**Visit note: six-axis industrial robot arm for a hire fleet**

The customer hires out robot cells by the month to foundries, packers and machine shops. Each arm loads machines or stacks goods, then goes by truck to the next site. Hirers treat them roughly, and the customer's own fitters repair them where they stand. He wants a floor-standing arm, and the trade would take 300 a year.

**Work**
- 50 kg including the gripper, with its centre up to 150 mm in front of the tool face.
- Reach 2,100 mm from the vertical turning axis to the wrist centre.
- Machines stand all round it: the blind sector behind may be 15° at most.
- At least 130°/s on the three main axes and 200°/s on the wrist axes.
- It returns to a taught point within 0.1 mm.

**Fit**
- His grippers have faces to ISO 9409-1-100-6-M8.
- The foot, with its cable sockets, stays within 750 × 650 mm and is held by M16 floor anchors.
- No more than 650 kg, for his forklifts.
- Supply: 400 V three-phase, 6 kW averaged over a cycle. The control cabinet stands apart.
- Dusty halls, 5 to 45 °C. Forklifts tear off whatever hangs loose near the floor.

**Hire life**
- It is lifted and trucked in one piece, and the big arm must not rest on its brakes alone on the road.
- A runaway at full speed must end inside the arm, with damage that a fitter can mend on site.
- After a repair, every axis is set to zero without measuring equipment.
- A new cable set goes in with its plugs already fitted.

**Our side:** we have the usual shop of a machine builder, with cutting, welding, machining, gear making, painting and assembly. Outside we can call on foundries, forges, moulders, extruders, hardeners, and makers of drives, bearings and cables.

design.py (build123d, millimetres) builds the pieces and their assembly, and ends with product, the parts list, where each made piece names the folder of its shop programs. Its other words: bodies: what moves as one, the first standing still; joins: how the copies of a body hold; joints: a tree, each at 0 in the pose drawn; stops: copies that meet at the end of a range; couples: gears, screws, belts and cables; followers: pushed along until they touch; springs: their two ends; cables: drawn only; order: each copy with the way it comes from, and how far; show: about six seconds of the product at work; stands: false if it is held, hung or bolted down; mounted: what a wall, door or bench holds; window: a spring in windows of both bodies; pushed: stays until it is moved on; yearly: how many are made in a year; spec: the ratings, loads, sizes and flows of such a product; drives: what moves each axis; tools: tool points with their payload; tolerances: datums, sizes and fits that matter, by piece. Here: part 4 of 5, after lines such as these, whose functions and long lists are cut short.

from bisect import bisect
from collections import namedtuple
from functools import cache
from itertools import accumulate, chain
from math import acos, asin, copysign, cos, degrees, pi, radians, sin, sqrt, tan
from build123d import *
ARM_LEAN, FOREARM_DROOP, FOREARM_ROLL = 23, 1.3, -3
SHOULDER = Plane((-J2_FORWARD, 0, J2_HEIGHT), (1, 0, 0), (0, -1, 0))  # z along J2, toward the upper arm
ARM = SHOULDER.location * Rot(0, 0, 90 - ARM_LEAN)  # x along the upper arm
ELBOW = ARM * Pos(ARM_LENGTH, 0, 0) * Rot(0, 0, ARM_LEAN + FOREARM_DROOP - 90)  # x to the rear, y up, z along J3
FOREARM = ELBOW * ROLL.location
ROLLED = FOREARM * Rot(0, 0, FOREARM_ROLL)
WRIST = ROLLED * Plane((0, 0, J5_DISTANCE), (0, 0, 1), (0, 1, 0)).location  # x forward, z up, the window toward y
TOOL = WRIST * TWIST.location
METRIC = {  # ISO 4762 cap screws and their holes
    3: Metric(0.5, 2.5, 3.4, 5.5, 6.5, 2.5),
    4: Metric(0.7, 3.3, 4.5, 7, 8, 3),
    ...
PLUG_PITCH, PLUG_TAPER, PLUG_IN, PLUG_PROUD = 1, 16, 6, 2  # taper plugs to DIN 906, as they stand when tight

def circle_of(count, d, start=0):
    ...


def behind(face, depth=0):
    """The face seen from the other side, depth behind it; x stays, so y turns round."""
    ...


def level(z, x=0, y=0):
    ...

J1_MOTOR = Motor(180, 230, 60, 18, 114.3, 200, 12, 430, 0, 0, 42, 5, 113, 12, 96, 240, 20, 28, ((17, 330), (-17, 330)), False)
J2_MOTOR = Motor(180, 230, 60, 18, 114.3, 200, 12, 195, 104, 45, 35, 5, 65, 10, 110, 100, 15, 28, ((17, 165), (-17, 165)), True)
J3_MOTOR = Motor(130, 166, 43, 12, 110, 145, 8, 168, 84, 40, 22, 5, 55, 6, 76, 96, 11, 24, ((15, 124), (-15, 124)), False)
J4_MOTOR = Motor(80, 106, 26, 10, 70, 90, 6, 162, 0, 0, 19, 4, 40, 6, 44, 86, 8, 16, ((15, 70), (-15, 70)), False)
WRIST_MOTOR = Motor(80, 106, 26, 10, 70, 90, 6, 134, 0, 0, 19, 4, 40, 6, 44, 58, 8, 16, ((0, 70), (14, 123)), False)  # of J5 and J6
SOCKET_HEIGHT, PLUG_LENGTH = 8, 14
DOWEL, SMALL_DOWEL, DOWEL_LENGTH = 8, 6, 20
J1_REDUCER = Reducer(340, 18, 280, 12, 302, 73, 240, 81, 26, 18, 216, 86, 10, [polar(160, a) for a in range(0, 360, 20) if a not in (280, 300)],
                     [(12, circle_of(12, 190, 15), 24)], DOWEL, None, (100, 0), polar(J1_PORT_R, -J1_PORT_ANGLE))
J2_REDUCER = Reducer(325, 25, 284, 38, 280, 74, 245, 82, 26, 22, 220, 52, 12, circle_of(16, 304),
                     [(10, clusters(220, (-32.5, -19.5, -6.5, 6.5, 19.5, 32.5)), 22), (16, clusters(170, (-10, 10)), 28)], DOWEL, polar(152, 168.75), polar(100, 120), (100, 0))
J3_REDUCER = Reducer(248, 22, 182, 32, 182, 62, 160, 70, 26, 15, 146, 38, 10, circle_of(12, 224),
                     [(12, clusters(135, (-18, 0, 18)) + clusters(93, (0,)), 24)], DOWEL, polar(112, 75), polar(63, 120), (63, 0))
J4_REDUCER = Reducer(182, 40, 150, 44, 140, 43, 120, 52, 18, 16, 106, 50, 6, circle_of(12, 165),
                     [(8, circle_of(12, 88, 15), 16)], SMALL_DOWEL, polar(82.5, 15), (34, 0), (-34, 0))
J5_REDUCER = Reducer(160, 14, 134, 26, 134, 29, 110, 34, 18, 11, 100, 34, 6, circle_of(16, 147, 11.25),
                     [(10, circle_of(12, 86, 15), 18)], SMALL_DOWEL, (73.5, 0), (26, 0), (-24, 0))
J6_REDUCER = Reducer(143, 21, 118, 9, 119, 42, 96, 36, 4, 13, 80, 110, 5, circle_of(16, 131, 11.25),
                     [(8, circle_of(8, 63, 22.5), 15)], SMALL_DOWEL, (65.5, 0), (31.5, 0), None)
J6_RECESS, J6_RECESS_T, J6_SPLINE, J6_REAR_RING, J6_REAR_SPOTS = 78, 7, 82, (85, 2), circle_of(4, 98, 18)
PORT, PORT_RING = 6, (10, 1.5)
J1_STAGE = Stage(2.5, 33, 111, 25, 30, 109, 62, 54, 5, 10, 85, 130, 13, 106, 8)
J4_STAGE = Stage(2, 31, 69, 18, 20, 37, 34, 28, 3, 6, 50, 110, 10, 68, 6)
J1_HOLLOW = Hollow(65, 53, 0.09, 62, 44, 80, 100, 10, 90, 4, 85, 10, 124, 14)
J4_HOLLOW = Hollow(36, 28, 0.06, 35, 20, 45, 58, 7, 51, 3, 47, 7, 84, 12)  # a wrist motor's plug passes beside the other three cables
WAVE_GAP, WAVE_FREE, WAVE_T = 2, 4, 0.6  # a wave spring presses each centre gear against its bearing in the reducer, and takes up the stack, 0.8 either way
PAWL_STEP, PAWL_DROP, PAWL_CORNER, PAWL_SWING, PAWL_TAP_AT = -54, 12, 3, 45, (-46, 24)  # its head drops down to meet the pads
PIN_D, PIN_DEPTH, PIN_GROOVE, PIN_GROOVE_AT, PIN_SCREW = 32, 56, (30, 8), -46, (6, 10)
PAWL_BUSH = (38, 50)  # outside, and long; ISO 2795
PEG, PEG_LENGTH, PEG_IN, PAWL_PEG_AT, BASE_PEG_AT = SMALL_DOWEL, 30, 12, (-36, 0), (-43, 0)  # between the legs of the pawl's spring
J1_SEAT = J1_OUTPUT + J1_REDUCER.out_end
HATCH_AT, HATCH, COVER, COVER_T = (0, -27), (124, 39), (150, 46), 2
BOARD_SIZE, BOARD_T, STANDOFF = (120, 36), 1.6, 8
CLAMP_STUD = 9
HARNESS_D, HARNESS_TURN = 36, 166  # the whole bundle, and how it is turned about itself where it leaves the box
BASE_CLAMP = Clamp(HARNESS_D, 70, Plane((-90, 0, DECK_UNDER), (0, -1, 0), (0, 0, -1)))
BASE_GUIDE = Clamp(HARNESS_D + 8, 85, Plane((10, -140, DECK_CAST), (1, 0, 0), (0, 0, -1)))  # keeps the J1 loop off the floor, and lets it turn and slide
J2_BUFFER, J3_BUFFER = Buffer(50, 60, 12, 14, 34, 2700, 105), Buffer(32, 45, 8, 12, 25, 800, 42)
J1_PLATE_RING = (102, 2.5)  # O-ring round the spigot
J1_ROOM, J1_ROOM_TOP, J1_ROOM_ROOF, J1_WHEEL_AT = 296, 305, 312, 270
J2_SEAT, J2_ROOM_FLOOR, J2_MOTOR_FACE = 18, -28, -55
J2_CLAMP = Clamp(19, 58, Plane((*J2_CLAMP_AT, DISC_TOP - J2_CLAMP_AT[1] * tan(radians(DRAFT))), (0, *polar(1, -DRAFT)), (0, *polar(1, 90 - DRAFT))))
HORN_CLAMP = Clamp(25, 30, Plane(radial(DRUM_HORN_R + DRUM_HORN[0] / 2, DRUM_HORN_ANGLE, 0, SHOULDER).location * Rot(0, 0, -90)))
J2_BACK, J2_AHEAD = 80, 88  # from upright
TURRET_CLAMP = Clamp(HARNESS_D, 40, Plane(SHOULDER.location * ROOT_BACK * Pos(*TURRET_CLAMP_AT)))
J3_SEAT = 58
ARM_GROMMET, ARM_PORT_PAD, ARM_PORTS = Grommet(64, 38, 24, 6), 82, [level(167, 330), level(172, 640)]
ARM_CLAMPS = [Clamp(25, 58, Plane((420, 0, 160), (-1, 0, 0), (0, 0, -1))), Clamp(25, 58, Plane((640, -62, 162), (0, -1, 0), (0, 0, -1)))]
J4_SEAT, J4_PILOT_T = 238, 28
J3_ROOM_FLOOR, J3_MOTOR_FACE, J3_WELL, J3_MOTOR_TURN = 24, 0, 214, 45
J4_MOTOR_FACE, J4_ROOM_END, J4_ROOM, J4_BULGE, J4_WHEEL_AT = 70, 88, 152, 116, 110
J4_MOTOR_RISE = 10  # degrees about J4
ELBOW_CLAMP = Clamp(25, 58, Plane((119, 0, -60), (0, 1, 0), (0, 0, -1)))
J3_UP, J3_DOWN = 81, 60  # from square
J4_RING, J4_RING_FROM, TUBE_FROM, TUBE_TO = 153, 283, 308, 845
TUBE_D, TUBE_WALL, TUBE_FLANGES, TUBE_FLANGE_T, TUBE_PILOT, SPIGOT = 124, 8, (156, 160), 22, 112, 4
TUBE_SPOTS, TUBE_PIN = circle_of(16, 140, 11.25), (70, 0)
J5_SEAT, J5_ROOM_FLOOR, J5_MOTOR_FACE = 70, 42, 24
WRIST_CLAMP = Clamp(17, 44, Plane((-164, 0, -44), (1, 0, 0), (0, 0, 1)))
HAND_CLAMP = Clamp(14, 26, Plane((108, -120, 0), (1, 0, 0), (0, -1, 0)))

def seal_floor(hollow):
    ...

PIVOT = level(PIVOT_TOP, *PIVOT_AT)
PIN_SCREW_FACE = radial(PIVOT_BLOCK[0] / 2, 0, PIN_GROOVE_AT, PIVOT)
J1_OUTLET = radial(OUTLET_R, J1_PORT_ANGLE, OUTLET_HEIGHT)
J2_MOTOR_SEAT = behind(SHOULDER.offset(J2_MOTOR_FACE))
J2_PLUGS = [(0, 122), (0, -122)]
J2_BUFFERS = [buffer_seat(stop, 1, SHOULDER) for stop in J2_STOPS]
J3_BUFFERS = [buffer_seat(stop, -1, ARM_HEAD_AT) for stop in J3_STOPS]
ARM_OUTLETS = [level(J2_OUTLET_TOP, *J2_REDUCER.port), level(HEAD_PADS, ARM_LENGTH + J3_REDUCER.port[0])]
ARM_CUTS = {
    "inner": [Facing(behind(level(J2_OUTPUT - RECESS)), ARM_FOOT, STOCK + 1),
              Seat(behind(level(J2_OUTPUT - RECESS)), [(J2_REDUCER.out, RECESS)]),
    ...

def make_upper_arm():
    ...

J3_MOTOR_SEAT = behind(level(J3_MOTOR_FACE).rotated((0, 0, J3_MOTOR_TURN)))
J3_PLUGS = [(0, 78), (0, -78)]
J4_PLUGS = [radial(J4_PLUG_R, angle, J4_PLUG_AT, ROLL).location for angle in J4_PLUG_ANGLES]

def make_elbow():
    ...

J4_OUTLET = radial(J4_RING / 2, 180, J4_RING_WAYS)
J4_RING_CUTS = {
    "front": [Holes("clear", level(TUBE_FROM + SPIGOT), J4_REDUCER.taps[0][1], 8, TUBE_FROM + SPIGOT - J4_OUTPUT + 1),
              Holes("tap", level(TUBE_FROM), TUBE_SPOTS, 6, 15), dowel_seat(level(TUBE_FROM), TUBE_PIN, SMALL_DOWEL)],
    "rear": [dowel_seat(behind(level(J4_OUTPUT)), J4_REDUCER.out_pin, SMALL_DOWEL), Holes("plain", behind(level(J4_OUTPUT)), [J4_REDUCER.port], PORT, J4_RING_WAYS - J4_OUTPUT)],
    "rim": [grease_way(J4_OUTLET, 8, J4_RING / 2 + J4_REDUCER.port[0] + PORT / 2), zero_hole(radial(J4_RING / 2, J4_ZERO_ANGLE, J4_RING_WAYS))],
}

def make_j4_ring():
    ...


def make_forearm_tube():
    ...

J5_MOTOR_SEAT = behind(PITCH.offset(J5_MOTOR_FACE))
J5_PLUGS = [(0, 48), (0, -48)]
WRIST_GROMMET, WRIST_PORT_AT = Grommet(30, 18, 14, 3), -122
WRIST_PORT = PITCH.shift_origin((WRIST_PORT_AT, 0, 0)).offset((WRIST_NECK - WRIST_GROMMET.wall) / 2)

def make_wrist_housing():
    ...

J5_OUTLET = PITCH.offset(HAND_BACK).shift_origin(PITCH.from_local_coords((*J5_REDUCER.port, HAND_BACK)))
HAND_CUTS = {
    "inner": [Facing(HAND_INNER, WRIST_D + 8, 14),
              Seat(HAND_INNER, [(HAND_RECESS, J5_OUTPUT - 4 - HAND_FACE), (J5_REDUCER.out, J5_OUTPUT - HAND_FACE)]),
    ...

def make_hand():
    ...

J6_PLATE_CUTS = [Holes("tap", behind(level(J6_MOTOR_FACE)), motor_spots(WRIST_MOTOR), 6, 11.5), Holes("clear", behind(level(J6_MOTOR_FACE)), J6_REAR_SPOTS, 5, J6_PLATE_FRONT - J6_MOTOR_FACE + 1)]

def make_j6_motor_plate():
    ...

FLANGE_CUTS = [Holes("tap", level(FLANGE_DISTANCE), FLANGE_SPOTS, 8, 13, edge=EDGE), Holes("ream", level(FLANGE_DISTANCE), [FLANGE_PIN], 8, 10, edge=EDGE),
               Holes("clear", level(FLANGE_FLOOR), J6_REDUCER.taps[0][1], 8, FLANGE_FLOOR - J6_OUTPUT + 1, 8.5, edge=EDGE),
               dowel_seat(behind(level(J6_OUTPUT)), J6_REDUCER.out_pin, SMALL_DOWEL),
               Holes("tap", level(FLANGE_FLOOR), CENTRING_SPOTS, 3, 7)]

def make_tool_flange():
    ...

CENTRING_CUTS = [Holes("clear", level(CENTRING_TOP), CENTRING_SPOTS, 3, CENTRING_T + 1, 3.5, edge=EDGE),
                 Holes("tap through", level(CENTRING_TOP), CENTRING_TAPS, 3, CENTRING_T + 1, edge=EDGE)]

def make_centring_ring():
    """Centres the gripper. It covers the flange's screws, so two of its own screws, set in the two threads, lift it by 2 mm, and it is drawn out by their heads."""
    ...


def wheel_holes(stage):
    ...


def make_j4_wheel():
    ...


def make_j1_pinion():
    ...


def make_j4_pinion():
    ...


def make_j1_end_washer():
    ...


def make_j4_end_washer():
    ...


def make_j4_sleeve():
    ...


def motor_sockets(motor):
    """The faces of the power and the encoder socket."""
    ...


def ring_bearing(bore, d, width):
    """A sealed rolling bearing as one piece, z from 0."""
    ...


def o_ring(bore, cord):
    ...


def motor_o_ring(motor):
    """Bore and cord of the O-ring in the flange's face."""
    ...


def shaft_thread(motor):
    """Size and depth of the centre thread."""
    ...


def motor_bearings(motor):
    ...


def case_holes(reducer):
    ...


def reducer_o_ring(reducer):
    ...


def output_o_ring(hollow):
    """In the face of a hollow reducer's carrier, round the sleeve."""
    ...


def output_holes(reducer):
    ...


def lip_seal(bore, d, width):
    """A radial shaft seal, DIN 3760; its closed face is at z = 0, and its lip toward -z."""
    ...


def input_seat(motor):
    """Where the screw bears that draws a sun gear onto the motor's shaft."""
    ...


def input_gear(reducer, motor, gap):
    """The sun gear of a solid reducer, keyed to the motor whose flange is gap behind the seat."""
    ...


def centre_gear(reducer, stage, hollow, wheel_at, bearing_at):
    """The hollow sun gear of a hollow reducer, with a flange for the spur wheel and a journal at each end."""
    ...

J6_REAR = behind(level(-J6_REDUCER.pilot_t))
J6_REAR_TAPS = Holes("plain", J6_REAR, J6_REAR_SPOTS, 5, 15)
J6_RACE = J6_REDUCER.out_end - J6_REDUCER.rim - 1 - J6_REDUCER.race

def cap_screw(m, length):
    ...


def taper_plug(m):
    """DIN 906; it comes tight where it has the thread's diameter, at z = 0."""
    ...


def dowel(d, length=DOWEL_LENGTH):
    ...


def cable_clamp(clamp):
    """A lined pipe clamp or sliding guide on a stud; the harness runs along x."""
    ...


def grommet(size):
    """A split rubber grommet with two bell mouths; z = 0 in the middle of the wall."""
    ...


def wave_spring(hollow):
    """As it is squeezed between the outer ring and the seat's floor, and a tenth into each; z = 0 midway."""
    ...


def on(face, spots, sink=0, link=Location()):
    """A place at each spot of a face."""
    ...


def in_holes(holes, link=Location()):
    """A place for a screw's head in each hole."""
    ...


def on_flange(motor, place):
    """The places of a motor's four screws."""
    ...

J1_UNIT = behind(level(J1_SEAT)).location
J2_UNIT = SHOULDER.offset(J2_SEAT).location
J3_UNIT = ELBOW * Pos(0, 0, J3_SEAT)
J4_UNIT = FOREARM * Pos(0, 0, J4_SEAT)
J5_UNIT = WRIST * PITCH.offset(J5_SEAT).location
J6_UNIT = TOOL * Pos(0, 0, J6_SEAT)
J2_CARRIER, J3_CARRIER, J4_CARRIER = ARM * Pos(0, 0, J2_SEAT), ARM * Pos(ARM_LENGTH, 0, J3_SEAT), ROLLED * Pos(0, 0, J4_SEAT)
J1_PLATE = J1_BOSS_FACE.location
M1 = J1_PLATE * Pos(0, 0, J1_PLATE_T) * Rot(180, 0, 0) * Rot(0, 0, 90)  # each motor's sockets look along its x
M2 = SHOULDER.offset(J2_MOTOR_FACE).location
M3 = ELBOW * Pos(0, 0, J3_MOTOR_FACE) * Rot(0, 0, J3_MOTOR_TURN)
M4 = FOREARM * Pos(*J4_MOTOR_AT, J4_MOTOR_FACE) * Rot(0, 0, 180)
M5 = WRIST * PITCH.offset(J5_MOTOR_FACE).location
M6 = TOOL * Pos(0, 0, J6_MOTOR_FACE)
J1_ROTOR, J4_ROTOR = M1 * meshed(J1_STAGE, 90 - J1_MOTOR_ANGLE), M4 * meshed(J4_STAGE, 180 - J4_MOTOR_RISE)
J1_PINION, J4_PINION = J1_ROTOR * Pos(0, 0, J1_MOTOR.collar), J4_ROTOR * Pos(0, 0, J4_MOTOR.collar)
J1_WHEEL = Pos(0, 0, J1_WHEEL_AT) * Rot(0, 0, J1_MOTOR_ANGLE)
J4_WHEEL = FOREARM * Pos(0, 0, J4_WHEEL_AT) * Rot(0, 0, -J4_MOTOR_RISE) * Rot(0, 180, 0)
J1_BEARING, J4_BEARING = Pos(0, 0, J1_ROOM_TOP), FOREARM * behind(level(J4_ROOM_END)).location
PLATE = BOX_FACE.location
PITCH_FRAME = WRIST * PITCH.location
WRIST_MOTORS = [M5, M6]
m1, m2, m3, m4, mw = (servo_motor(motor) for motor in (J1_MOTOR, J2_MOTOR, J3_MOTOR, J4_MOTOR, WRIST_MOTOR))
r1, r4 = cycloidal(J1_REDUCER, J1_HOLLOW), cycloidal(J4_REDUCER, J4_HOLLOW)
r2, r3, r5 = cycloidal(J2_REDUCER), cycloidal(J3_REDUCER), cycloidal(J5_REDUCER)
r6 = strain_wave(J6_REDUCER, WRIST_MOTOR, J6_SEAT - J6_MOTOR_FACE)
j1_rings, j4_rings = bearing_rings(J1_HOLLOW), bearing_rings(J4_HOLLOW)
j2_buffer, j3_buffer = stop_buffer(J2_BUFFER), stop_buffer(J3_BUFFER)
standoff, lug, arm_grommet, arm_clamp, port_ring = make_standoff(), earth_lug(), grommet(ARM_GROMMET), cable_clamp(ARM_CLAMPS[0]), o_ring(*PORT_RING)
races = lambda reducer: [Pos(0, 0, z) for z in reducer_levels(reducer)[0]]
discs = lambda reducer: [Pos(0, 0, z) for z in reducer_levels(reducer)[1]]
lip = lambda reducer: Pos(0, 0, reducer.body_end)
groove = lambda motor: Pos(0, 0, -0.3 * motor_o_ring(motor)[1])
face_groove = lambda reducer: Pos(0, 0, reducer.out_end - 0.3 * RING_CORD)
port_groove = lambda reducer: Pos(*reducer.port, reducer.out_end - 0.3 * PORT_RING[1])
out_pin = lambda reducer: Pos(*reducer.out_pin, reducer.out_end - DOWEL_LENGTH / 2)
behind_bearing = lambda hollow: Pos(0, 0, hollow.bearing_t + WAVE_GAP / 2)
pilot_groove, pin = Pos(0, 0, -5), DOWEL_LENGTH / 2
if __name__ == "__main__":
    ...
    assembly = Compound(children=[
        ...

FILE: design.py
        J1_PINION * make_j1_pinion(),  # J1 pinion-1
        J1_PINION * Pos(0, 0, J1_STAGE.pinion_length) * make_j1_end_washer(),  # J1 end washer-1
        J1_PINION * Pos(0, 0, J1_STAGE.pinion_length + J1_STAGE.washer_t) * cap_screw(10, 25),  # J1 end screw with thread lock-1

        J2_UNIT * r2.case,  # J2 reducer case-1
        J2_CARRIER * r2.carrier,  # J2 reducer carrier-1
        *[J2_CARRIER * place * r2.disc for place in discs(J2_REDUCER)],  # J2 cycloid disc
        *[J2_UNIT * place * r2.bearing for place in races(J2_REDUCER)],  # J2 main bearing
        J2_UNIT * lip(J2_REDUCER) * r2.seal,  # J2 output seal-1
        J2_UNIT * input_gear(J2_REDUCER, J2_MOTOR, J2_SEAT - J2_MOTOR_FACE),  # J2 reducer input-1
        M2 * input_seat(J2_MOTOR) * cap_screw(10, 25),  # J2 input screw-1
        J2_UNIT * pilot_groove * r2.ring,  # J2 case O-ring-1
        J2_UNIT * Pos(*J2_REDUCER.pin, -pin) * dowel(DOWEL),  # J2 case dowel-1
        *[place * cap_screw(12, 35) for place in in_holes(case_holes(J2_REDUCER), J2_UNIT)],  # J2 case screw
        M2 * m2.housing,  # J2 motor housing-1
        M2 * m2.stator,  # J2 motor stator-1
        M2 * m2.rotor,  # J2 motor rotor-1
        M2 * m2.brake,  # J2 motor brake-1
        M2 * m2.encoder,  # J2 motor encoder-1
        *[M2 * place * m2.bearing for place in motor_bearings(J2_MOTOR)],  # J2 motor bearing
        M2 * groove(J2_MOTOR) * m2.seal,  # J2 motor O-ring-1
        *[M2 * socket.location * m2.plug for socket in motor_sockets(J2_MOTOR)],  # J2 motor plug
        *[place * cap_screw(12, 35) for place in on_flange(J2_MOTOR, M2)],  # J2 motor screw
        *[place * taper_plug(10) for place in on(J2_MOTOR_SEAT, J2_PLUGS)],  # J2 grease plug
        J2_CARRIER * port_groove(J2_REDUCER) * port_ring,  # J2 outlet O-ring-1
        *[seat.location * j2_buffer for seat in J2_BUFFERS],  # J2 buffer

        ARM * make_upper_arm(),  # Upper arm-1
        *[ARM * seat.location * j3_buffer for seat in J3_BUFFERS],  # J3 buffer
        *[ARM * port.location * arm_grommet for port in ARM_PORTS],  # Arm grommet
        *[ARM * clamp.face.location * arm_clamp for clamp in ARM_CLAMPS],  # Arm cable clamp
        *[ARM * outlet.location * taper_plug(10) for outlet in ARM_OUTLETS],  # Arm outlet plug
        J2_CARRIER * out_pin(J2_REDUCER) * dowel(DOWEL),  # Arm dowel-1
        J3_CARRIER * out_pin(J3_REDUCER) * dowel(DOWEL),  # Arm dowel-2
        *[place * cap_screw(10, 60) for place in in_holes(ARM_CUTS["outer"][0], ARM)],  # J2 rim screw
        *[place * cap_screw(16, 60) for place in in_holes(ARM_CUTS["outer"][1], ARM)],  # J2 post screw
        *[place * cap_screw(12, 50) for place in in_holes(ARM_CUTS["outer"][2], ARM)],  # J3 post screw

        ELBOW * make_elbow(),  # Elbow-1
        ELBOW * ELBOW_CLAMP.face.location * cable_clamp(ELBOW_CLAMP),  # Elbow cable clamp-1
        J3_UNIT * r3.case,  # J3 reducer case-1
        J3_CARRIER * r3.carrier,  # J3 reducer carrier-1
        *[J3_CARRIER * place * r3.disc for place in discs(J3_REDUCER)],  # J3 cycloid disc
        *[J3_UNIT * place * r3.bearing for place in races(J3_REDUCER)],  # J3 main bearing
        J3_UNIT * lip(J3_REDUCER) * r3.seal,  # J3 output seal-1
        J3_UNIT * Rot(0, 0, J3_MOTOR_TURN) * input_gear(J3_REDUCER, J3_MOTOR, J3_SEAT - J3_MOTOR_FACE),  # J3 reducer input-1
        M3 * input_seat(J3_MOTOR) * cap_screw(6, 16),  # J3 input screw-1
        J3_UNIT * pilot_groove * r3.ring,  # J3 case O-ring-1
        J3_UNIT * Pos(*J3_REDUCER.pin, -pin) * dowel(DOWEL),  # J3 case dowel-1
        *[place * cap_screw(10, 30) for place in in_holes(case_holes(J3_REDUCER), J3_UNIT)],  # J3 case screw
        M3 * m3.housing,  # J3 motor housing-1
        M3 * m3.stator,  # J3 motor stator-1
        M3 * m3.rotor,  # J3 motor rotor-1
        M3 * m3.brake,  # J3 motor brake-1
        M3 * m3.encoder,  # J3 motor encoder-1
        *[M3 * place * m3.bearing for place in motor_bearings(J3_MOTOR)],  # J3 motor bearing
        M3 * groove(J3_MOTOR) * m3.seal,  # J3 motor O-ring-1
        *[M3 * socket.location * m3.plug for socket in motor_sockets(J3_MOTOR)],  # J3 motor plug
        *[place * cap_screw(8, 25) for place in on_flange(J3_MOTOR, M3)],  # J3 motor screw
        *[place * taper_plug(10) for place in on(J3_MOTOR_SEAT, J3_PLUGS, link=ELBOW)],  # J3 grease plug
        J3_CARRIER * port_groove(J3_REDUCER) * port_ring,  # J3 outlet O-ring-1

        J4_UNIT * r4.case,  # J4 reducer case-1
        J4_CARRIER * r4.carrier,  # J4 reducer carrier-1
        *[J4_CARRIER * place * r4.disc for place in discs(J4_REDUCER)],  # J4 cycloid disc
        *[J4_UNIT * place * r4.bearing for place in races(J4_REDUCER)],  # J4 main bearing
        J4_UNIT * lip(J4_REDUCER) * r4.seal,  # J4 output seal-1
        J4_UNIT * Rot(0, 0, -J4_MOTOR_RISE) * centre_gear(J4_REDUCER, J4_STAGE, J4_HOLLOW, J4_WHEEL_AT - J4_SEAT, J4_ROOM_END - J4_SEAT),  # J4 reducer input-1
        J4_CARRIER * races(J4_REDUCER)[1] * ring_bearing(J4_HOLLOW.journal, J4_HOLLOW.bearing, J4_HOLLOW.bearing_t),  # J4 input bearing-1
        J4_UNIT * pilot_groove * r4.ring,  # J4 case O-ring-1
        J4_CARRIER * face_groove(J4_REDUCER) * o_ring(*output_o_ring(J4_HOLLOW)),  # J4 output O-ring-1
        J4_CARRIER * port_groove(J4_REDUCER) * port_ring,  # J4 outlet O-ring-1
        J4_CARRIER * out_pin(J4_REDUCER) * dowel(SMALL_DOWEL),  # J4 output dowel-1
        *[ELBOW * place * taper_plug(10) for place in J4_PLUGS],  # J4 grease plug
        J4_UNIT * Pos(*J4_REDUCER.pin, -pin) * dowel(SMALL_DOWEL),  # J4 case dowel-1
        *[place * cap_screw(6, 45) for place in in_holes(case_holes(J4_REDUCER), J4_UNIT)],  # J4 case screw
        J4_WHEEL * make_j4_wheel(),  # J4 wheel-1
        *[place * cap_screw(6, 20) for place in in_holes(wheel_holes(J4_STAGE), J4_WHEEL)],  # J4 wheel screw
        J4_BEARING * j4_rings[0],  # J4 wheel bearing inner ring-1
        J4_BEARING * j4_rings[1],  # J4 wheel bearing outer ring-1
        J4_BEARING * behind_bearing(J4_HOLLOW) * wave_spring(J4_HOLLOW),  # J4 wave spring-1
        J4_BEARING * Pos(0, 0, seal_floor(J4_HOLLOW)) * lip_seal(J4_HOLLOW.land, J4_HOLLOW.seal, J4_HOLLOW.seal_t),  # J4 sleeve seal-1
        M4 * m4.housing,  # J4 motor housing-1
        M4 * m4.stator,  # J4 motor stator-1
        J4_ROTOR * m4.rotor,  # J4 motor rotor-1
        M4 * m4.brake,  # J4 motor brake-1
        M4 * m4.encoder,  # J4 motor encoder-1
        *[M4 * place * m4.bearing for place in motor_bearings(J4_MOTOR)],  # J4 motor bearing
        M4 * groove(J4_MOTOR) * m4.seal,  # J4 motor O-ring-1
        *[M4 * socket.location * m4.plug for socket in motor_sockets(J4_MOTOR)],  # J4 motor plug
        *[place * cap_screw(6, 20) for place in on_flange(J4_MOTOR, M4)],  # J4 motor screw
        J4_PINION * make_j4_pinion(),  # J4 pinion-1
        J4_PINION * Pos(0, 0, J4_STAGE.pinion_length) * make_j4_end_washer(),  # J4 end washer-1
        J4_PINION * Pos(0, 0, J4_STAGE.pinion_length + J4_STAGE.washer_t) * cap_screw(6, 16),  # J4 end screw with thread lock-1
        ROLLED * make_j4_ring(),  # J4 ring-1
        ROLLED * J4_OUTLET.location * taper_plug(8),  # J4 outlet plug-1
        ROLLED * behind(level(TUBE_FROM + SPIGOT)).location * make_j4_sleeve(),  # J4 sleeve-1
        *[place * cap_screw(8, 35) for place in in_holes(J4_RING_CUTS["front"][0], ROLLED)],  # J4 output screw
        ROLLED * make_forearm_tube(),  # Forearm tube-1
        *[ROLLED * Pos(*TUBE_PIN, z - pin) * dowel(SMALL_DOWEL) for z in (TUBE_FROM, TUBE_TO)],  # Tube dowel
        *[place * cap_screw(6, 35) for place in on(level(TUBE_FROM + TUBE_FLANGE_T), TUBE_SPOTS, link=ROLLED)],  # Tube rear screw
        *[place * cap_screw(6, 35) for place in on(behind(level(TUBE_TO - TUBE_FLANGE_T)), TUBE_SPOTS, link=ROLLED)],  # Tube front screw

        *[place * mw.housing for place in WRIST_MOTORS],  # Wrist motor housing
        *[place * mw.stator for place in WRIST_MOTORS],  # Wrist motor stator
        *[place * mw.rotor for place in WRIST_MOTORS],  # Wrist motor rotor
        *[place * mw.brake for place in WRIST_MOTORS],  # Wrist motor brake
        *[place * mw.encoder for place in WRIST_MOTORS],  # Wrist motor encoder
        *[motor * place * mw.bearing for motor in WRIST_MOTORS for place in motor_bearings(WRIST_MOTOR)],  # Wrist motor bearing
        *[place * groove(WRIST_MOTOR) * mw.seal for place in WRIST_MOTORS],  # Wrist motor O-ring
        *[motor * socket.location * mw.plug for motor in WRIST_MOTORS for socket in motor_sockets(WRIST_MOTOR)],  # Wrist motor plug
        *[place * cap_screw(6, 20) for motor in WRIST_MOTORS for place in on_flange(WRIST_MOTOR, motor)],  # Wrist motor screw

        WRIST * make_wrist_housing(),  # Wrist housing-1
        WRIST * WRIST_PORT.location * grommet(WRIST_GROMMET),  # Wrist grommet-1
        WRIST * WRIST_CLAMP.face.location * cable_clamp(WRIST_CLAMP),  # Wrist cable clamp-1
        *[place * taper_plug(8) for place in on(J5_MOTOR_SEAT, J5_PLUGS, link=WRIST)],  # J5 grease plug
        J5_UNIT * r5.case,  # J5 reducer case-1
        J5_UNIT * r5.carrier,  # J5 reducer carrier-1
        *[J5_UNIT * place * r5.disc for place in discs(J5_REDUCER)],  # J5 cycloid disc
        *[J5_UNIT * place * r5.bearing for place in races(J5_REDUCER)],  # J5 main bearing
        J5_UNIT * lip(J5_REDUCER) * r5.seal,  # J5 output seal-1
        J5_UNIT * input_gear(J5_REDUCER, WRIST_MOTOR, J5_SEAT - J5_MOTOR_FACE),  # J5 reducer input-1
        M5 * input_seat(WRIST_MOTOR) * cap_screw(6, 16),  # J5 input screw-1
        J5_UNIT * pilot_groove * r5.ring,  # J5 case O-ring-1
        J5_UNIT * Pos(*J5_REDUCER.pin, -pin) * dowel(SMALL_DOWEL),  # J5 case dowel-1
        *[place * cap_screw(6, 20) for place in in_holes(case_holes(J5_REDUCER), J5_UNIT)],  # J5 case screw
        J5_UNIT * port_groove(J5_REDUCER) * port_ring,  # J5 outlet O-ring-1
        J5_UNIT * out_pin(J5_REDUCER) * dowel(SMALL_DOWEL),  # J5 output dowel-1

        WRIST * make_hand(),  # Hand-1
        *[place * cap_screw(10, 25) for place in in_holes(HAND_CUTS["outer"][0], WRIST)],  # J5 output screw
        WRIST * J5_OUTLET.location * taper_plug(8),  # J5 outlet plug-1
        WRIST * HAND_CLAMP.face.location * cable_clamp(HAND_CLAMP),  # Hand cable clamp-1
        TOOL * make_j6_motor_plate(),  # J6 motor plate-1
        *[place * cap_screw(5, 30) for place in in_holes(J6_PLATE_CUTS[1], TOOL)],  # J6 plate screw
        J6_UNIT * r6.case,  # J6 circular spline-1
        J6_UNIT * r6.cup,  # J6 flexspline-1
        J6_UNIT * r6.generator,  # J6 wave generator-1
        M6 * input_seat(WRIST_MOTOR) * cap_screw(6, 16),  # J6 input screw-1
        J6_UNIT * Pos(0, 0, J6_RACE) * r6.bearing,  # J6 crossed-roller bearing-1
        J6_UNIT * lip(J6_REDUCER) * r6.seal,  # J6 output seal-1
        J6_UNIT * J6_REAR.offset(-0.3 * J6_REAR_RING[1]).location * o_ring(*J6_REAR_RING),  # J6 case O-ring-1
        J6_UNIT * Pos(*J6_REDUCER.pin, -pin) * dowel(SMALL_DOWEL),  # J6 case dowel-1
        *[place * cap_screw(5, 25) for place in in_holes(case_holes(J6_REDUCER), J6_UNIT)],  # J6 case screw
        TOOL * make_tool_flange(),  # Tool flange-1
        J6_UNIT * out_pin(J6_REDUCER) * dowel(SMALL_DOWEL),  # J6 output dowel-1
        *[place * cap_screw(8, 25) for place in in_holes(FLANGE_CUTS[2], TOOL)],  # Tool flange screw
        TOOL * make_centring_ring(),  # Centring ring-1
        *[place * cap_screw(3, 10) for place in in_holes(CENTRING_CUTS[0], TOOL)],  # Centring ring screw
    ])

# ================================================================ the product
GREEN, BLACK = "#62d424 paint", "#202022 paint"
pieces, bodies, order = {}, {}, []


def copies(name, count, first=1):
    return [f"{name}-{k}" for k in range(first, first + count)]


def made(name, material, finish=GREEN, **more):
    pieces[name] = {"folder": name.lower().replace(" ", "_"), "material": material, "finish": finish, **more}


def bought(name, sold_as, finish="steel", material="steel", grams=None, threads=None, **more):
    pieces[name] = {"bought": sold_as, "finish": finish, "material": material, **({"grams": grams} if grams else {}), **({"threads": threads} if threads else {}), **more}


def thread(face, spot, d, depth, male=False, pitch=None):
    return {"male": male, "d": d, "pitch": pitch or METRIC[d].pitch, "from": list(face.from_local_coords((*spot, 0))), "to": list(face.from_local_coords((*spot, -depth)))}


def threads_of(*features):
    return [thread(h.face, spot, h.size, h.depth) for h in features for spot in h.spots]


def point(place, *at):
    return [round(v, 3) for v in (place * Pos(*(at or (0, 0, 0)))).position]


def way(place, *along):
    return [round(v, 6) for v in (place * Pos(*(along or (0, 0, 1)))).position - place.position]


# The A356 castings are heat-treated to T6 before they are machined
for name, material in (("Base", "ductile iron"), ("J1 ring", "ductile iron"), ("Turret", "ductile iron"), ("Upper arm", "ductile iron"), ("Elbow", "aluminium A356"),
                       ("Forearm tube", "aluminium A356"), ("Wrist housing", "aluminium A356"), ("Hand", "aluminium A356"), ("J4 ring", "steel C45"), ("J1 motor plate", "aluminium 6061-T6"),
                       ("Stop block", "steel C45"), ("Stop pawl", "steel C45"), ("Pawl pin", "alloy steel 42CrMo4"), ("Connector plate", "mild steel S235"), ("Battery cover", "mild steel S235")):
    made(name, material)
for axis in ("J1", "J4"):
    made(f"{axis} wheel", "case-hardening steel 16MnCr5", "steel")
    made(f"{axis} pinion", "case-hardening steel 16MnCr5", "steel")
    made(f"{axis} end washer", "steel C45", "blackened steel")
    made(f"{axis} sleeve", "steel C45", "blackened steel")
made("Pawl spring", "spring steel")
made("J6 motor plate", "aluminium 6061-T6", "aluminium")
made("Tool flange", "alloy steel 42CrMo4", "blackened steel")
made("Centring ring", "steel C45", "blackened steel")
made("Battery board", "FR4", "green")

# Every cap screw is of class 12.9, and is set with medium thread lock; in aluminium it is tightened as one of class 8.8. Class and thread lock are not listed
SCREWS = {  # name: size, length, count
    "Plate screw": (6, 16, 8), "Inlet screw": (4, 10, 8), "Plate earth screw": (4, 6, 1), "Earth screw": (4, 8, 2), "Cover screw": (4, 6, 4), "Board screw": (3, 8, 4),
    "J1 case screw": (10, 45, 16), "J1 output screw": (12, 45, 12), "J1 wheel screw": (8, 25, 6), "Stop block screw": (12, 50, 1), "J1 plate screw": (8, 50, 8), "J1 motor screw": (12, 35, 4), "J1 end screw with thread lock": (10, 25, 1),
    "J2 input screw": (10, 25, 1), "J3 input screw": (6, 16, 1), "J5 input screw": (6, 16, 1), "J6 input screw": (6, 16, 1),
    "J2 case screw": (12, 35, 16), "J2 motor screw": (12, 35, 4), "J2 rim screw": (10, 60, 18), "J2 post screw": (16, 60, 6),
    "J3 post screw": (12, 50, 12), "J3 case screw": (10, 30, 12), "J3 motor screw": (8, 25, 4),
    "J4 case screw": (6, 45, 12), "J4 wheel screw": (6, 20, 6), "J4 end screw with thread lock": (6, 16, 1), "J4 motor screw": (6, 20, 4), "J4 output screw": (8, 35, 12), "Tube rear screw": (6, 35, 16), "Tube front screw": (6, 35, 16),
    "Wrist motor screw": (6, 20, 8), "J5 case screw": (6, 20, 16), "J5 output screw": (10, 25, 12), "J6 plate screw": (5, 30, 4), "J6 case screw": (5, 25, 16), "Tool flange screw": (8, 25, 8), "Centring ring screw": (3, 10, 4)}
PAINTED_OVER = ("J2 rim screw", "Tube rear screw", "Tube front screw")
for name, (m, length, _) in SCREWS.items():
    pieces[name] = {"bought": f"ISO4762 M{m}x{length}", "finish": GREEN if name in PAINTED_OVER else "blackened steel"}
# Each grease room has a plug to fill and one to vent on the motor's side, and an outlet beyond the reducer; J6 is greased for life. The plugs' thread sealant is not drawn
for name, m in (("J1 grease plug", 10), ("J2 grease plug", 10), ("J3 grease plug", 10), ("J4 grease plug", 10), ("J5 grease plug", 8), ("J1 outlet plug", 10), ("Arm outlet plug", 10), ("J4 outlet plug", 8), ("J5 outlet plug", 8)):
    bought(name, f"taper plug DIN 906 M{m} x {PLUG_PITCH}, hexagon socket", "blackened steel", grams=m / 2 - 1.5, threads=[thread(Plane.XY, (0, 0), m, PLUG_IN, True, PLUG_PITCH)])
for name in ("J1 output dowel", "Ring dowel", "Stop block dowel", "J2 case dowel", "J3 case dowel", "Arm dowel"):
    pieces[name] = {"bought": f"ISO2338 {DOWEL}x{DOWEL_LENGTH}"}
for name in ("J4 case dowel", "J4 output dowel", "Tube dowel", "J5 case dowel", "J5 output dowel", "J6 case dowel", "J6 output dowel"):
    pieces[name] = {"bought": f"ISO2338 {SMALL_DOWEL}x{DOWEL_LENGTH}"}
for name, clamp in (("Base cable clamp", BASE_CLAMP), ("Turret cable clamp", TURRET_CLAMP), ("Horn cable clamp", HORN_CLAMP), ("J2 cable clamp", J2_CLAMP), ("Arm cable clamp", ARM_CLAMPS[0]),
                    ("Elbow cable clamp", ELBOW_CLAMP), ("Wrist cable clamp", WRIST_CLAMP), ("Hand cable clamp", HAND_CLAMP)):
    bought(name, f"rubber-lined cable clamp {clamp.bore}, {clamp.height} high, stud M8", "zinc steel", grams=clamp.bore + clamp.height, threads=[thread(Plane.XY, (0, 0), 8, CLAMP_STUD, True)])
bought("Base cable guide", f"polyamide-lined split sliding guide {BASE_GUIDE.bore}, {BASE_GUIDE.height} high, stud M8", "zinc steel", grams=BASE_GUIDE.bore + BASE_GUIDE.height, threads=[thread(Plane.XY, (0, 0), 8, CLAMP_STUD, True)])
for name, size, grams in (("Arm grommet", ARM_GROMMET, 100), ("Wrist grommet", WRIST_GROMMET, 12)):
    bought(name, f"split cable grommet {size.bore} for a hole {size.d} x {size.wall}", "black rubber", "rubber NBR", grams)
bought("Earth lug", "ring lug M4, 2.5 mm2, bent, with toothed washer", "steel", "copper", 2)
pieces["Standoff"] = {"bought": f"STANDOFF M3x{STANDOFF + COVER_T}"}

for name, motor, rating, grams in (  # grams of housing, stator, rotor, brake, encoder and each bearing
        ("J1", J1_MOTOR, "5.5 kW, 35 N m, 3000 rpm at most, 400 V 14 A, with 24 V brake 50 N m", (9000, 13500, 8500, 2600, 200, 450)),
        ("J2", J2_MOTOR, "5.5 kW, 35 N m, 3000 rpm at most, 400 V 14 A, with 24 V brake 50 N m", (6000, 7500, 6500, 2600, 200, 300)),
        ("J3", J3_MOTOR, "3.1 kW, 15 N m, 3500 rpm at most, 400 V 8 A, with 24 V brake 20 N m", (2800, 4000, 3300, 1300, 200, 110)),
        ("J4", J4_MOTOR, "1.5 kW, 4.8 N m, 5000 rpm at most, 400 V 4.5 A, with 24 V brake 6 N m", (1050, 1400, 1180, 300, 100, 40)),
        ("Wrist", WRIST_MOTOR, "1 kW, 3.2 N m, 5000 rpm at most, 400 V 3 A, with 24 V brake 4 N m", (900, 950, 850, 260, 100, 40))):
    sold_as = f"AC servo motor, frame {motor.frame} x {motor.body + motor.cap_length}, {rating}, shaft seal, thermal protector and multi-turn absolute encoder"
    sockets = [thread(socket, (0, 0), motor.socket - 4, SOCKET_HEIGHT - 1, pitch=1) for socket in motor_sockets(motor)]
    bought(f"{name} motor housing", sold_as, BLACK, "aluminium", grams[0], sockets)
    bought(f"{name} motor stator", sold_as, "copper", "steel", grams[1])
    bought(f"{name} motor rotor", sold_as, "steel", "steel", grams[2], [thread(level(motor.shaft_length), (0, 0), *shaft_thread(motor))])
    bought(f"{name} motor brake", sold_as, "blackened steel", "steel", grams[3])
    bought(f"{name} motor encoder", sold_as, "blue plastic", "plastic", grams[4])
    bought(f"{name} motor bearing", sold_as, "steel", "steel", grams[5])
    bought(f"{name} motor plug", f"keyed circular plug M{motor.socket - 4}, 630 V {40 if motor.frame > 100 else 10} A", "black plastic", "plastic", motor.socket**2 // 16, [thread(Plane.XY, (0, 0), motor.socket - 4, SOCKET_HEIGHT - 2, True, 1)])
    pieces[f"{name} motor O-ring"] = {"bought": "ORING {}x{}".format(*motor_o_ring(motor))}

for name, reducer, sold_as, stage, grams in (  # grams of case, carrier, each disc, each bearing, seal, input and a hollow input's bearing
        ("J1", J1_REDUCER, "hollow cycloidal reducer 200C, 34.86:1, rated 1960 N m, peak 4900 N m, tilting 8820 N m", (J1_STAGE, J1_HOLLOW, J1_SEAT - J1_WHEEL_AT), (13500, 20000, 4200, 2400, 150, 2000, 150)),
        ("J2", J2_REDUCER, "cycloidal reducer 320E, 121:1, rated 3136 N m, peak 7840 N m, tilting 7056 N m", None, (10500, 19500, 4600, 2000, 150, 1100)),
        ("J3", J3_REDUCER, "cycloidal reducer 160N, 125.21:1, rated 1600 N m, peak 4000 N m, tilting 4000 N m", None, (6200, 8600, 2000, 650, 70, 450)),
        ("J4", J4_REDUCER, "hollow cycloidal reducer 42C, 36.57:1, rated 412 N m, peak 1030 N m, tilting 1850 N m", (J4_STAGE, J4_HOLLOW, J4_WHEEL_AT - J4_SEAT), (4500, 3700, 1200, 450, 40, 950, 40)),
        ("J5", J5_REDUCER, "cycloidal reducer 42N, 126:1, rated 412 N m, peak 1029 N m, tilting 1660 N m", None, (1900, 2600, 550, 240, 30, 200))):
    input_threads = stage and [thread(level(stage[2] + stage[1].flange_t), spot, stage[0].screw, stage[1].flange_t) for spot in circle_of(6, stage[0].circle)]
    bought(f"{name} reducer case", sold_as, GREEN, "steel", grams[0])
    bought(f"{name} reducer carrier", sold_as, GREEN, "steel", grams[1], threads_of(*output_holes(reducer)))
    bought(f"{name} cycloid disc", sold_as, grams=grams[2])
    bought(f"{name} main bearing", sold_as, grams=grams[3])
    bought(f"{name} output seal", sold_as, "black rubber", "rubber NBR", grams[4])
    bought(f"{name} reducer input", sold_as, grams=grams[5], threads=input_threads)
    if stage:
        bought(f"{name} input bearing", sold_as, grams=grams[6])
    pieces[f"{name} case O-ring"] = {"bought": "ORING {}x{}".format(*reducer_o_ring(reducer))}
    pieces[f"{name} outlet O-ring"] = {"bought": "ORING {}x{}".format(*PORT_RING)}
STRAIN_WAVE = "strain wave reducer unit, size 32, 80:1, rated 153 N m, peak 395 N m, tilting 313 N m, with crossed-roller bearing"
bought("J6 circular spline", STRAIN_WAVE, GREEN, grams=1650, threads=threads_of(J6_REAR_TAPS))
bought("J6 flexspline", STRAIN_WAVE, grams=820, threads=threads_of(*output_holes(J6_REDUCER)))
bought("J6 wave generator", STRAIN_WAVE, grams=400)
bought("J6 crossed-roller bearing", STRAIN_WAVE, grams=380)
bought("J6 output seal", STRAIN_WAVE, "black rubber", "rubber NBR", 25)
pieces["J6 case O-ring"] = {"bought": "ORING {}x{}".format(*J6_REAR_RING)}
for name, hollow, number, grams in (("J1", J1_HOLLOW, 6816, 75), ("J4", J4_HOLLOW, 6809, 20)):
    for ring in ("inner", "outer"):
        bought(f"{name} wheel bearing {ring} ring", f"ball bearing {number}, {hollow.journal} x {hollow.bearing} x {hollow.bearing_t}", grams=grams)
    bought(f"{name} wave spring", f"wave spring washer for a ball bearing, {hollow.wave} x {hollow.bearing - 1} x {WAVE_T}, {hollow.waves} waves, {WAVE_FREE} free, {WAVE_GAP} fitted", "blackened steel", "spring steel", grams // 10, flexible=True)
    pieces[f"{name} output O-ring"] = {"bought": "ORING {}x{}".format(*output_o_ring(hollow))}
    bought(f"{name} sleeve seal", f"radial shaft seal {hollow.land} x {hollow.seal} x {hollow.seal_t}", "black rubber", "rubber NBR", grams // 2)
pieces["J1 plate O-ring"] = {"bought": "ORING {}x{}".format(*J1_PLATE_RING)}
for name, size, grams in (("J2 buffer", J2_BUFFER, 170), ("J3 buffer", J3_BUFFER, 55)):
    bought(name, f"emergency-stop profile damper {size.d} x {size.length}, co-polyester, {size.joules} J in {size.stroke} mm, {size.kilonewtons} kN at most, stud M{size.screw}",
           GREEN, "TPE", grams, [thread(Plane.XY, (0, 0), size.screw, size.stud, True)])
bought("Pawl bush", f"sintered bronze bush, oiled, ISO 2795 {PIN_D} x {PAWL_BUSH[0]} x {PAWL_BUSH[1]}", "bronze", "sintered bronze", 110)
pieces["Pawl pin screw"] = {"bought": "ISO4026 M{}x{}".format(*PIN_SCREW), "finish": "blackened steel"}
for name in ("Pawl peg", "Base peg"):
    pieces[name] = {"bought": f"ISO2338 {PEG}x{PEG_LENGTH}"}
# The power inlet holds two modules of 3 x 40 A for J1 and J2, two of 6 x 16 A for J3 to J6, one of 12 x 10 A for the brakes, and the earth on its frame; the signal inlet has 42 contacts. Both are drawn with the same pins
bought("Power inlet", "modular heavy-duty connector 24B, motor power and brakes, 500 V, 6 x 40 A, 12 x 16 A, 12 x 10 A and earth", "grey paint", "aluminium", 450)
bought("Signal inlet", "heavy-duty connector 10B, encoder signals, 50 V 5 A", "grey paint", "aluminium", 230)

screws = lambda *names: [copy for name in names for copy in copies(name, SCREWS[name][2])]
ones = lambda *names: [f"{name}-1" for name in names]
twos = lambda *names: [copy for name in names for copy in copies(name, 2)]
fixed = lambda name, k=1: [f"{name} motor {part}-{k}" for part in ("housing", "stator", "brake", "encoder")] + copies(f"{name} motor bearing", 2, 2 * k - 1)
fittings = lambda name, k=1: [f"{name} motor O-ring-{k}"] + copies(f"{name} motor plug", 2, 2 * k - 1) + copies(f"{name} motor screw", 4, 4 * k - 3)
casing = lambda name: ones(f"{name} reducer case", f"{name} output seal") + twos(f"{name} main bearing")
output = lambda name: ones(f"{name} reducer carrier") + twos(f"{name} cycloid disc") + ones(f"{name} input bearing") * (name in ("J1", "J4"))

bodies = {
    "base": ones("Base") + output("J1"),
    "pawl": ones("Stop pawl", "Pawl bush", "Pawl peg"),
    "turret": [*ones("Turret", "J1 ring", "Ring dowel", "Stop block", "Stop block dowel", "Turret cable clamp", "Horn cable clamp", "J2 cable clamp", "J1 motor plate", "J1 plate O-ring", "J1 case O-ring", "J1 wheel bearing outer ring", "J1 wave spring", "J1 sleeve seal", "J2 case O-ring", "J2 case dowel"),
               *twos("J2 buffer", "J1 grease plug", "J2 grease plug"), *casing("J1"), *casing("J2"), *fixed("J1"), *fittings("J1"), *fixed("J2"), *fittings("J2"),
               *screws("J1 case screw", "Stop block screw", "J1 plate screw", "J2 case screw")],
    "upper arm": [*ones("Upper arm", "J2 outlet O-ring", "J3 outlet O-ring"), "Earth lug-3", "Earth screw-2", *twos("J3 buffer", "Arm dowel", "Arm grommet", "Arm cable clamp", "Arm outlet plug"),
                  *output("J2"), *output("J3"), *screws("J2 rim screw", "J2 post screw", "J3 post screw")],
    "elbow": [*ones("Elbow", "Elbow cable clamp", "J3 case O-ring", "J3 case dowel", "J4 case O-ring", "J4 case dowel", "J4 wheel bearing outer ring", "J4 wave spring", "J4 sleeve seal"), *twos("J3 grease plug", "J4 grease plug"),
              *casing("J3"), *casing("J4"), *fixed("J3"), *fittings("J3"), *fixed("J4"), *fittings("J4"), *screws("J3 case screw", "J4 case screw")],
    "forearm": [*ones("Forearm tube", "J4 ring", "J4 sleeve", "J4 output O-ring", "J4 outlet O-ring", "J4 outlet plug", "J4 output dowel", "Wrist housing", "Wrist grommet", "Wrist cable clamp", "J5 case O-ring", "J5 case dowel"),
                *twos("Tube dowel", "J5 grease plug"), *output("J4"), *casing("J5"), *fixed("Wrist", 1), *fittings("Wrist", 1), *screws("J4 output screw", "Tube rear screw", "Tube front screw", "J5 case screw")],
    "hand": [*ones("Hand", "Hand cable clamp", "J5 outlet O-ring", "J5 outlet plug", "J5 output dowel", "J6 motor plate", "J6 circular spline", "J6 crossed-roller bearing", "J6 case O-ring", "J6 case dowel", "J6 output seal"),
             *output("J5"), *fixed("Wrist", 2), *fittings("Wrist", 2), *screws("J5 output screw", "J6 plate screw", "J6 case screw")],
    "flange": ones("Tool flange", "J6 flexspline", "J6 output dowel", "Centring ring") + screws("Tool flange screw", "Centring ring screw"),
    "J1 centre gear": ones("J1 wheel", "J1 reducer input", "J1 wheel bearing inner ring") + screws("J1 wheel screw"),
    "J1 rotor": ones("J1 motor rotor", "J1 pinion", "J1 end washer", "J1 end screw with thread lock"),
    "J2 rotor": ones("J2 motor rotor", "J2 reducer input", "J2 input screw"),
    "J3 rotor": ones("J3 motor rotor", "J3 reducer input", "J3 input screw"),
    "J4 centre gear": ones("J4 wheel", "J4 reducer input", "J4 wheel bearing inner ring") + screws("J4 wheel screw"),
    "J4 rotor": ones("J4 motor rotor", "J4 pinion", "J4 end washer", "J4 end screw with thread lock"),
    "J5 rotor": ones("Wrist motor rotor", "J5 reducer input", "J5 input screw"),
    "J6 rotor": ["Wrist motor rotor-2", *ones("J6 wave generator", "J6 input screw")],
}


def hinge(name, carrier, moves, place, span=None):
    return {"name": name, "type": "hinge", "on": carrier, "moves": moves, "at": point(place), "axis": way(place), **({"range": span} if span else {})}


FOLD = ARM_LEAN + FOREARM_DROOP  # of the elbow as drawn, from a square forearm
joints = [
    hinge("J1", "base", "turret", Pos(0, 0, J1_SEAT), [-175, 175]),  # the controller keeps all ranges; beyond them J1 meets the pawl, and J2 and J3 a buffer at each end
    hinge("J2", "turret", "upper arm", SHOULDER.location, [ARM_LEAN - J2_BACK, ARM_LEAN + J2_AHEAD]),
    hinge("J3", "upper arm", "elbow", ELBOW, [-J3_UP - FOLD, J3_DOWN - FOLD]),  # from stretched out, which gives the reach
    hinge("J4", "elbow", "forearm", J4_UNIT, [-175 - FOREARM_ROLL, 175 - FOREARM_ROLL]),
    hinge("J5", "forearm", "hand", PITCH_FRAME, [-115, 115]),
    hinge("J6", "hand", "flange", J6_UNIT, [-360, 360]),
    hinge("J1 stop", "base", "pawl", PIVOT.location, [-PAWL_SWING, PAWL_SWING]),
    hinge("J1 centre gear", "turret", "J1 centre gear", J1_WHEEL),
    hinge("J1 rotor", "turret", "J1 rotor", J1_PLATE),
    hinge("J2 rotor", "turret", "J2 rotor", M2),
    hinge("J3 rotor", "elbow", "J3 rotor", M3),
    hinge("J4 centre gear", "elbow", "J4 centre gear", FOREARM * Pos(0, 0, J4_WHEEL_AT)),
    hinge("J4 rotor", "elbow", "J4 rotor", M4),
    hinge("J5 rotor", "forearm", "J5 rotor", M5),
    hinge("J6 rotor", "hand", "J6 rotor", M6),
]
unit = lambda follows, drive, ratio, *between: {"follows": follows, "drive": drive, "ratio": ratio, "between": list(between), "unit": True}
couples = [
    unit("J1 centre gear", "J1", -34.86, "J1 reducer input-1", "J1 reducer carrier-1"),
    {"follows": "J1 rotor", "drive": "J1 centre gear", "ratio": -J1_STAGE.wheel / J1_STAGE.pinion, "between": ones("J1 pinion", "J1 wheel")},
    unit("J2 rotor", "J2", 121, "J2 reducer input-1", "J2 reducer carrier-1"),
    unit("J3 rotor", "J3", -125.21, "J3 reducer input-1", "J3 reducer carrier-1"),
    unit("J4 centre gear", "J4", 36.57, "J4 reducer input-1", "J4 reducer carrier-1"),
    {"follows": "J4 rotor", "drive": "J4 centre gear", "ratio": -J4_STAGE.wheel / J4_STAGE.pinion, "between": ones("J4 pinion", "J4 wheel")},
    unit("J5 rotor", "J5", 126, "J5 reducer input-1", "J5 reducer carrier-1"),
    unit("J6 rotor", "J6", -80, "J6 wave generator-1", "J6 flexspline-1"),
]
# The lesser of the reducer's rating and the motor's torque times the ratio at 80 % efficiency.
drives = [{"joint": joint, "by": [f"{motor} motor stator-{k}", f"{motor} motor rotor-{k}"], "rated": rated, "peak": peak, "speed": speed, "brake": True} for joint, motor, k, rated, peak, speed in (
    ("J1", "J1", 1, 1960, 4900, 148), ("J2", "J2", 1, 3136, 7840, 148), ("J3", "J3", 1, 1500, 4000, 148),
    ("J4", "J4", 1, 310, 930, 222), ("J5", "Wrist", 1, 320, 960, 222), ("J6", "Wrist", 2, 153, 395, 222))]

# Dowels (m6), bearing journals (k5), seals and self-clinching standoffs take their grip from their own tolerances, and are drawn at nominal size
# The J1 ring closes the turret's grease room with flange sealant, which is no join and is not drawn
joins = [[*ones(a, b), "press"] for a, b in (
    ("J1 sleeve", "Base"), ("Pawl bush", "Stop pawl"), ("Pawl peg", "Stop pawl"), ("Base peg", "Base"), ("J4 sleeve", "J4 ring"), ("J1 sleeve seal", "Turret"), ("J4 sleeve seal", "Elbow"),
    ("J1 wheel bearing inner ring", "J1 reducer input"), ("J4 wheel bearing inner ring", "J4 reducer input"),
    ("J1 output dowel", "Base"), ("Ring dowel", "J1 ring"), ("Stop block dowel", "Turret"), ("J2 case dowel", "Turret"), ("J3 case dowel", "Elbow"), ("J4 case dowel", "Elbow"), ("J4 output dowel", "J4 ring"), ("Tube dowel", "J4 ring"),
    ("J5 case dowel", "Wrist housing"), ("J5 output dowel", "Hand"), ("J6 case dowel", "Hand"), ("J6 output dowel", "Tool flange"))]
joins += [[pin, into, "press"] for pins, into in ((twos("Arm dowel"), "Upper arm-1"), (["Tube dowel-2"], "Wrist housing-1"), (copies("Standoff", 4), "Battery cover-1")) for pin in pins]


# ---------------------------------------------------------------- order of assembly
def put(what, place=None, side=1, travel=80):
    """A step that comes along the z of a place, from that side."""
    return {"put": what, **({"from": way(place, 0, 0, side), "travel": travel} if place is not None else {})}


def group(name, *steps):
    return {"group": name, "steps": list(steps)}


def stretched_on(ring):
    return {"put": [ring], "in_place": "opened"}  # a grommet is split, but an O-ring is stretched over its pilot


def reducer_steps(name, place):
    return [put(casing(name) + output(name)), stretched_on(f"{name} case O-ring-1"), put(ones(f"{name} outlet O-ring"), place)]


def wheel_steps(name, place):
    """The centre gear takes its wheel and its pressed bearing on the bench, and then slides into the reducer's bearing."""
    return [group(f"{name} centre gear", put(ones(f"{name} reducer input")), put(ones(f"{name} wheel"), place, -1), put(screws(f"{name} wheel screw"), place, -1),
                  put(ones(f"{name} wheel bearing outer ring", f"{name} wheel bearing inner ring"), place, -1)),
            put([f"@{name} centre gear"], place, -1)]


def input_steps(name, place):
    return [put([f"{name} {piece}-1"], place, 1, 90) for piece in ("reducer input", "input screw")]


def tube_screws(name, side):
    """They are laid in between the flanges, from above and from below, and pushed home between the ribs."""
    return [{"put": copies(name, 8, first), "path": [way(ROLLED, 0, 0, side * 150), way(ROLLED, 0, up * side * 120, 0)]} for first, up in ((1, 1), (9, -1))]


def motor_steps(name, place, k=1):
    return [put(fixed(name, k) + [f"{name} motor rotor-{k}"]), put([f"{name} motor O-ring-{k}"], place, 1, 130)]


def motor_screws(name, place, k=1):
    return put(copies(f"{name} motor screw", 4, 4 * k - 3), place, -1, 60)


def plugs(name, place, k=1):
    return put(copies(f"{name} motor plug", 2, 2 * k - 1), place * Rot(0, 90, 0), 1, 12)


def pinion_steps(name, place):
    return [put([f"{name} {piece}-1"], place, 1, 70) for piece in ("pinion", "end washer", "end screw with thread lock")]


UP, SIDE = Location(), SHOULDER.location
order = [
    put(ones("Base")),
    put(ones("J1 sleeve"), UP), put(ones("J1 output dowel"), UP), put(ones("J1 outlet plug"), J1_OUTLET.location),
    put(ones("Base peg"), UP), put(ones("Pawl spring"), UP), group("pawl", put(ones("Stop pawl")), put(ones("Pawl bush", "Pawl peg"), UP, -1)),
    put(["@pawl"], UP), put(ones("Pawl pin"), UP, 1, 130), put(ones("Pawl pin screw"), PIN_SCREW_FACE.location),
    group("turret",
          put(ones("Turret")), put(ones("J1 sleeve seal"), UP, -1, 100), put(ones("J1 wave spring"), UP, -1, 100),
          group("J1 gear", *reducer_steps("J1", J1_UNIT), put(ones("J1 output O-ring"), J1_UNIT), put(ones("J1 ring"), UP, 1, 130), put(ones("Ring dowel"), UP), *wheel_steps("J1", J1_UNIT)),
          put(["@J1 gear"], UP, -1, 120), put(screws("J1 case screw"), UP, -1)),
    put(["@turret"], UP, 1, 260), put(screws("J1 output screw"), UP, -1, 200), put(ones("Base cable clamp", "Base cable guide"), UP, -1, 160),
    put(ones("Stop block dowel"), SIDE), put(ones("Stop block"), SIDE), put(screws("Stop block screw"), SIDE), put(twos("J1 grease plug"), UP, 1, 20),
    put(ones("Turret cable clamp"), TURRET_CLAMP.face.location), put(ones("Horn cable clamp"), HORN_CLAMP.face.location), put(ones("J2 cable clamp"), J2_CLAMP.face.location), put(ones("J1 plate O-ring"), UP), put(ones("J1 motor plate"), UP), put(screws("J1 plate screw"), UP),
    group("J1 motor", *motor_steps("J1", M1), *pinion_steps("J1", M1)),
    put(["@J1 motor"], UP, 1, 500), motor_screws("J1", M1), plugs("J1", M1),
    put(ones("J2 case dowel"), SIDE), group("J2 gear", *reducer_steps("J2", SIDE)), put(["@J2 gear"], SIDE, 1, 160), put(screws("J2 case screw"), SIDE),
    put(twos("J2 grease plug"), SIDE, -1), group("J2 motor", *motor_steps("J2", M2), *input_steps("J2", M2)), put(["@J2 motor"], SIDE, -1, 160), motor_screws("J2", M2), plugs("J2", M2),
    *[put([buffer], seat.location, 1, 20) for buffer, seat in zip(twos("J2 buffer"), J2_BUFFERS)],
    group("arm", put(ones("Upper arm")), put(twos("Arm dowel"), SIDE, -1), *map(stretched_on, twos("Arm grommet")), put(twos("Arm cable clamp"), SIDE, -1), put(["Earth lug-3"], SIDE, -1), put(["Earth screw-2"], SIDE, -1),
          put(twos("Arm outlet plug"), SIDE, 1, 140), *[put([buffer], ARM * seat.location, 1, 16) for buffer, seat in zip(twos("J3 buffer"), J3_BUFFERS)]),
    put(["@arm"], SIDE, 1, 200), put(screws("J2 rim screw", "J2 post screw"), SIDE, 1, 220),
    group("elbow",
          put(ones("Elbow")), put(ones("J3 case dowel"), SIDE), group("J3 gear", *reducer_steps("J3", SIDE)), put(["@J3 gear"], SIDE, 1, 130), put(screws("J3 case screw"), SIDE),
          put(twos("J3 grease plug"), SIDE, -1, 130), put(ones("Elbow cable clamp"), SIDE, -1), *[put([plug], ELBOW * place) for plug, place in zip(twos("J4 grease plug"), J4_PLUGS)],
          group("J3 motor", *motor_steps("J3", M3), *input_steps("J3", M3)), put(["@J3 motor"], SIDE, -1, 180), motor_screws("J3", M3), plugs("J3", M3),
          put(ones("J4 sleeve seal"), FOREARM, 1, 180), put(ones("J4 wave spring"), FOREARM, 1, 180), put(ones("J4 case dowel"), FOREARM),
          group("J4 gear", *reducer_steps("J4", FOREARM), put(ones("J4 output O-ring"), FOREARM), *wheel_steps("J4", FOREARM)),
          put(["@J4 gear"], FOREARM, 1, 180), put(screws("J4 case screw"), FOREARM),
          group("J4 motor", *motor_steps("J4", M4), *pinion_steps("J4", M4)), put(["@J4 motor"], FOREARM, -1, 280), motor_screws("J4", M4), plugs("J4", M4),
          group("J4 output", put(ones("J4 ring")), put(ones("J4 sleeve"), FOREARM, -1), put(ones("J4 output dowel"), FOREARM, -1), put(ones("Tube dowel"), FOREARM), put(ones("J4 outlet plug"), ROLLED * J4_OUTLET.location)),
          put(["@J4 output"], FOREARM, 1, 260), put(screws("J4 output screw"), FOREARM)),
    put(["@elbow"], SIDE, -1, 120), put(screws("J3 post screw"), SIDE, 1, 130),
    put(ones("Forearm tube"), FOREARM), *tube_screws("Tube rear screw", 1),
    group("wrist",
          put(ones("Wrist housing")), stretched_on("Wrist grommet-1"), {"put": ones("Wrist cable clamp"), "path": [way(WRIST, 0, 0, 12), way(WRIST, -60, 0, 0)]}, put(["Tube dowel-2"], FOREARM, -1), put(ones("J5 case dowel"), PITCH_FRAME),
          group("J5 gear", *reducer_steps("J5", PITCH_FRAME)), put(["@J5 gear"], PITCH_FRAME), put(screws("J5 case screw"), PITCH_FRAME), put(twos("J5 grease plug"), PITCH_FRAME, -1, 140),
          group("J5 motor", *motor_steps("Wrist", M5, 1), *input_steps("J5", M5)), put(["@J5 motor"], PITCH_FRAME, -1, 180), motor_screws("Wrist", M5, 1), plugs("Wrist", M5, 1)),
    put(["@wrist"], FOREARM), *tube_screws("Tube front screw", -1),
    group("hand", put(ones("Hand")), put(ones("J5 output dowel"), PITCH_FRAME, -1), put(ones("J6 case dowel"), TOOL), put(ones("J5 outlet plug", "Hand cable clamp"), PITCH_FRAME)),
    put(["@hand"], PITCH_FRAME, 1, 200), put(screws("J5 output screw"), PITCH_FRAME),
    group("J6 drive",
          put(ones("J6 circular spline", "J6 flexspline", "J6 crossed-roller bearing", "J6 output seal")), put(ones("J6 case O-ring"), TOOL, -1),
          group("J6 motor", *motor_steps("Wrist", M6, 2), put(ones("J6 motor plate"), TOOL), motor_screws("Wrist", M6, 2), put(ones("J6 wave generator"), TOOL), put(ones("J6 input screw"), TOOL)),
          put(["@J6 motor"], TOOL, -1), put(screws("J6 plate screw"), TOOL, -1),
          group("flange", put(ones("Tool flange")), put(ones("J6 output dowel"), TOOL, -1)), put(["@flange"], TOOL), put(screws("Tool flange screw"), TOOL),
          put(ones("Centring ring"), TOOL), put(screws("Centring ring screw"), TOOL)),
    put(["@J6 drive"], TOOL, 1, 190), put(screws("J6 case screw"), TOOL), plugs("Wrist", M6, 2),
    put(["Earth lug-2"], PLATE, 1, 100), put(ones("Earth screw"), PLATE, 1, 100),
    group("connectors", put(ones("Connector plate")), put(ones("Power inlet", "Signal inlet"), PLATE), put(screws("Inlet screw"), PLATE), put(ones("Earth lug"), PLATE, -1), put(screws("Plate earth screw"), PLATE, -1)),
    put(["@connectors"], PLATE), put(screws("Plate screw"), PLATE),
    group("battery", put(ones("Battery cover")), put(copies("Standoff", 4), PLATE), put(ones("Battery board"), PLATE, -1), put(screws("Board screw"), PLATE, -1)),
    put(["@battery"], PLATE), put(screws("Cover screw"), PLATE),
]


# ---------------------------------------------------------------- harness
def course(body, place, *stations):
    """Points that a cable passes, each with the heading there, in a place's own axes. Those in clamps and plugs hold it; it turns and slides in sleeves and guides, and the others show how its slack lies."""
    return [(body, Vector(point(place, *at)), Vector(way(place, *heading)).normalized()) for at, heading in stations]


def clamped(body, clamp, link=UP):
    return course(body, link * clamp.face.location, ((0, 0, clamp.height), (1, 0, 0)))


def bundle(middle, *courses):
    """A stretch of the harness; middle is the centre of the cables that are still in it."""
    return [(*station, middle) for station in chain(*courses)]


def bundled(slot, stations):
    """One cable's course in a bundle: it keeps its slot, and the bundle bends without twisting."""
    across, before, own = Vector(0, 0, 1).cross(stations[0][2]).normalized().rotate(Axis((0, 0, 0), stations[0][2]), HARNESS_TURN), stations[0][2], []
    for body, at, heading, middle in stations:
        across -= (before + heading) * across.dot(heading) / (1 + before.dot(heading))
        own.append((body, at + across * (slot[0] - middle[0]) + heading.cross(across) * (slot[1] - middle[1]), heading))
        before = heading
    return own


def cable(d, stations, finish="black rubber"):
    return {"d": d, "finish": finish, "through": [[body, [round(v, 2) for v in at], [round(v, 4) for v in heading]] for body, at, heading in stations]}


def inlet_pin(inlet, spot):
    return PLATE * Pos(*inlet.at, -10) * Pos(*spot)


OUT, IN = (0, 0, 1), (0, 0, -1)
HARNESS_MIDDLE = (8.9, -4.8)
TO_BASE = bundle(HARNESS_MIDDLE,  # its bow lets the connector plate come 90 out
                 course("base", UP, ((190, 14, 56), (-1, 0.35, -0.1)), ((108, 92, 56), (-0.8, 1, 0)), ((-40, 148, 58), (-1, -0.5, 0))), clamped("base", BASE_CLAMP))
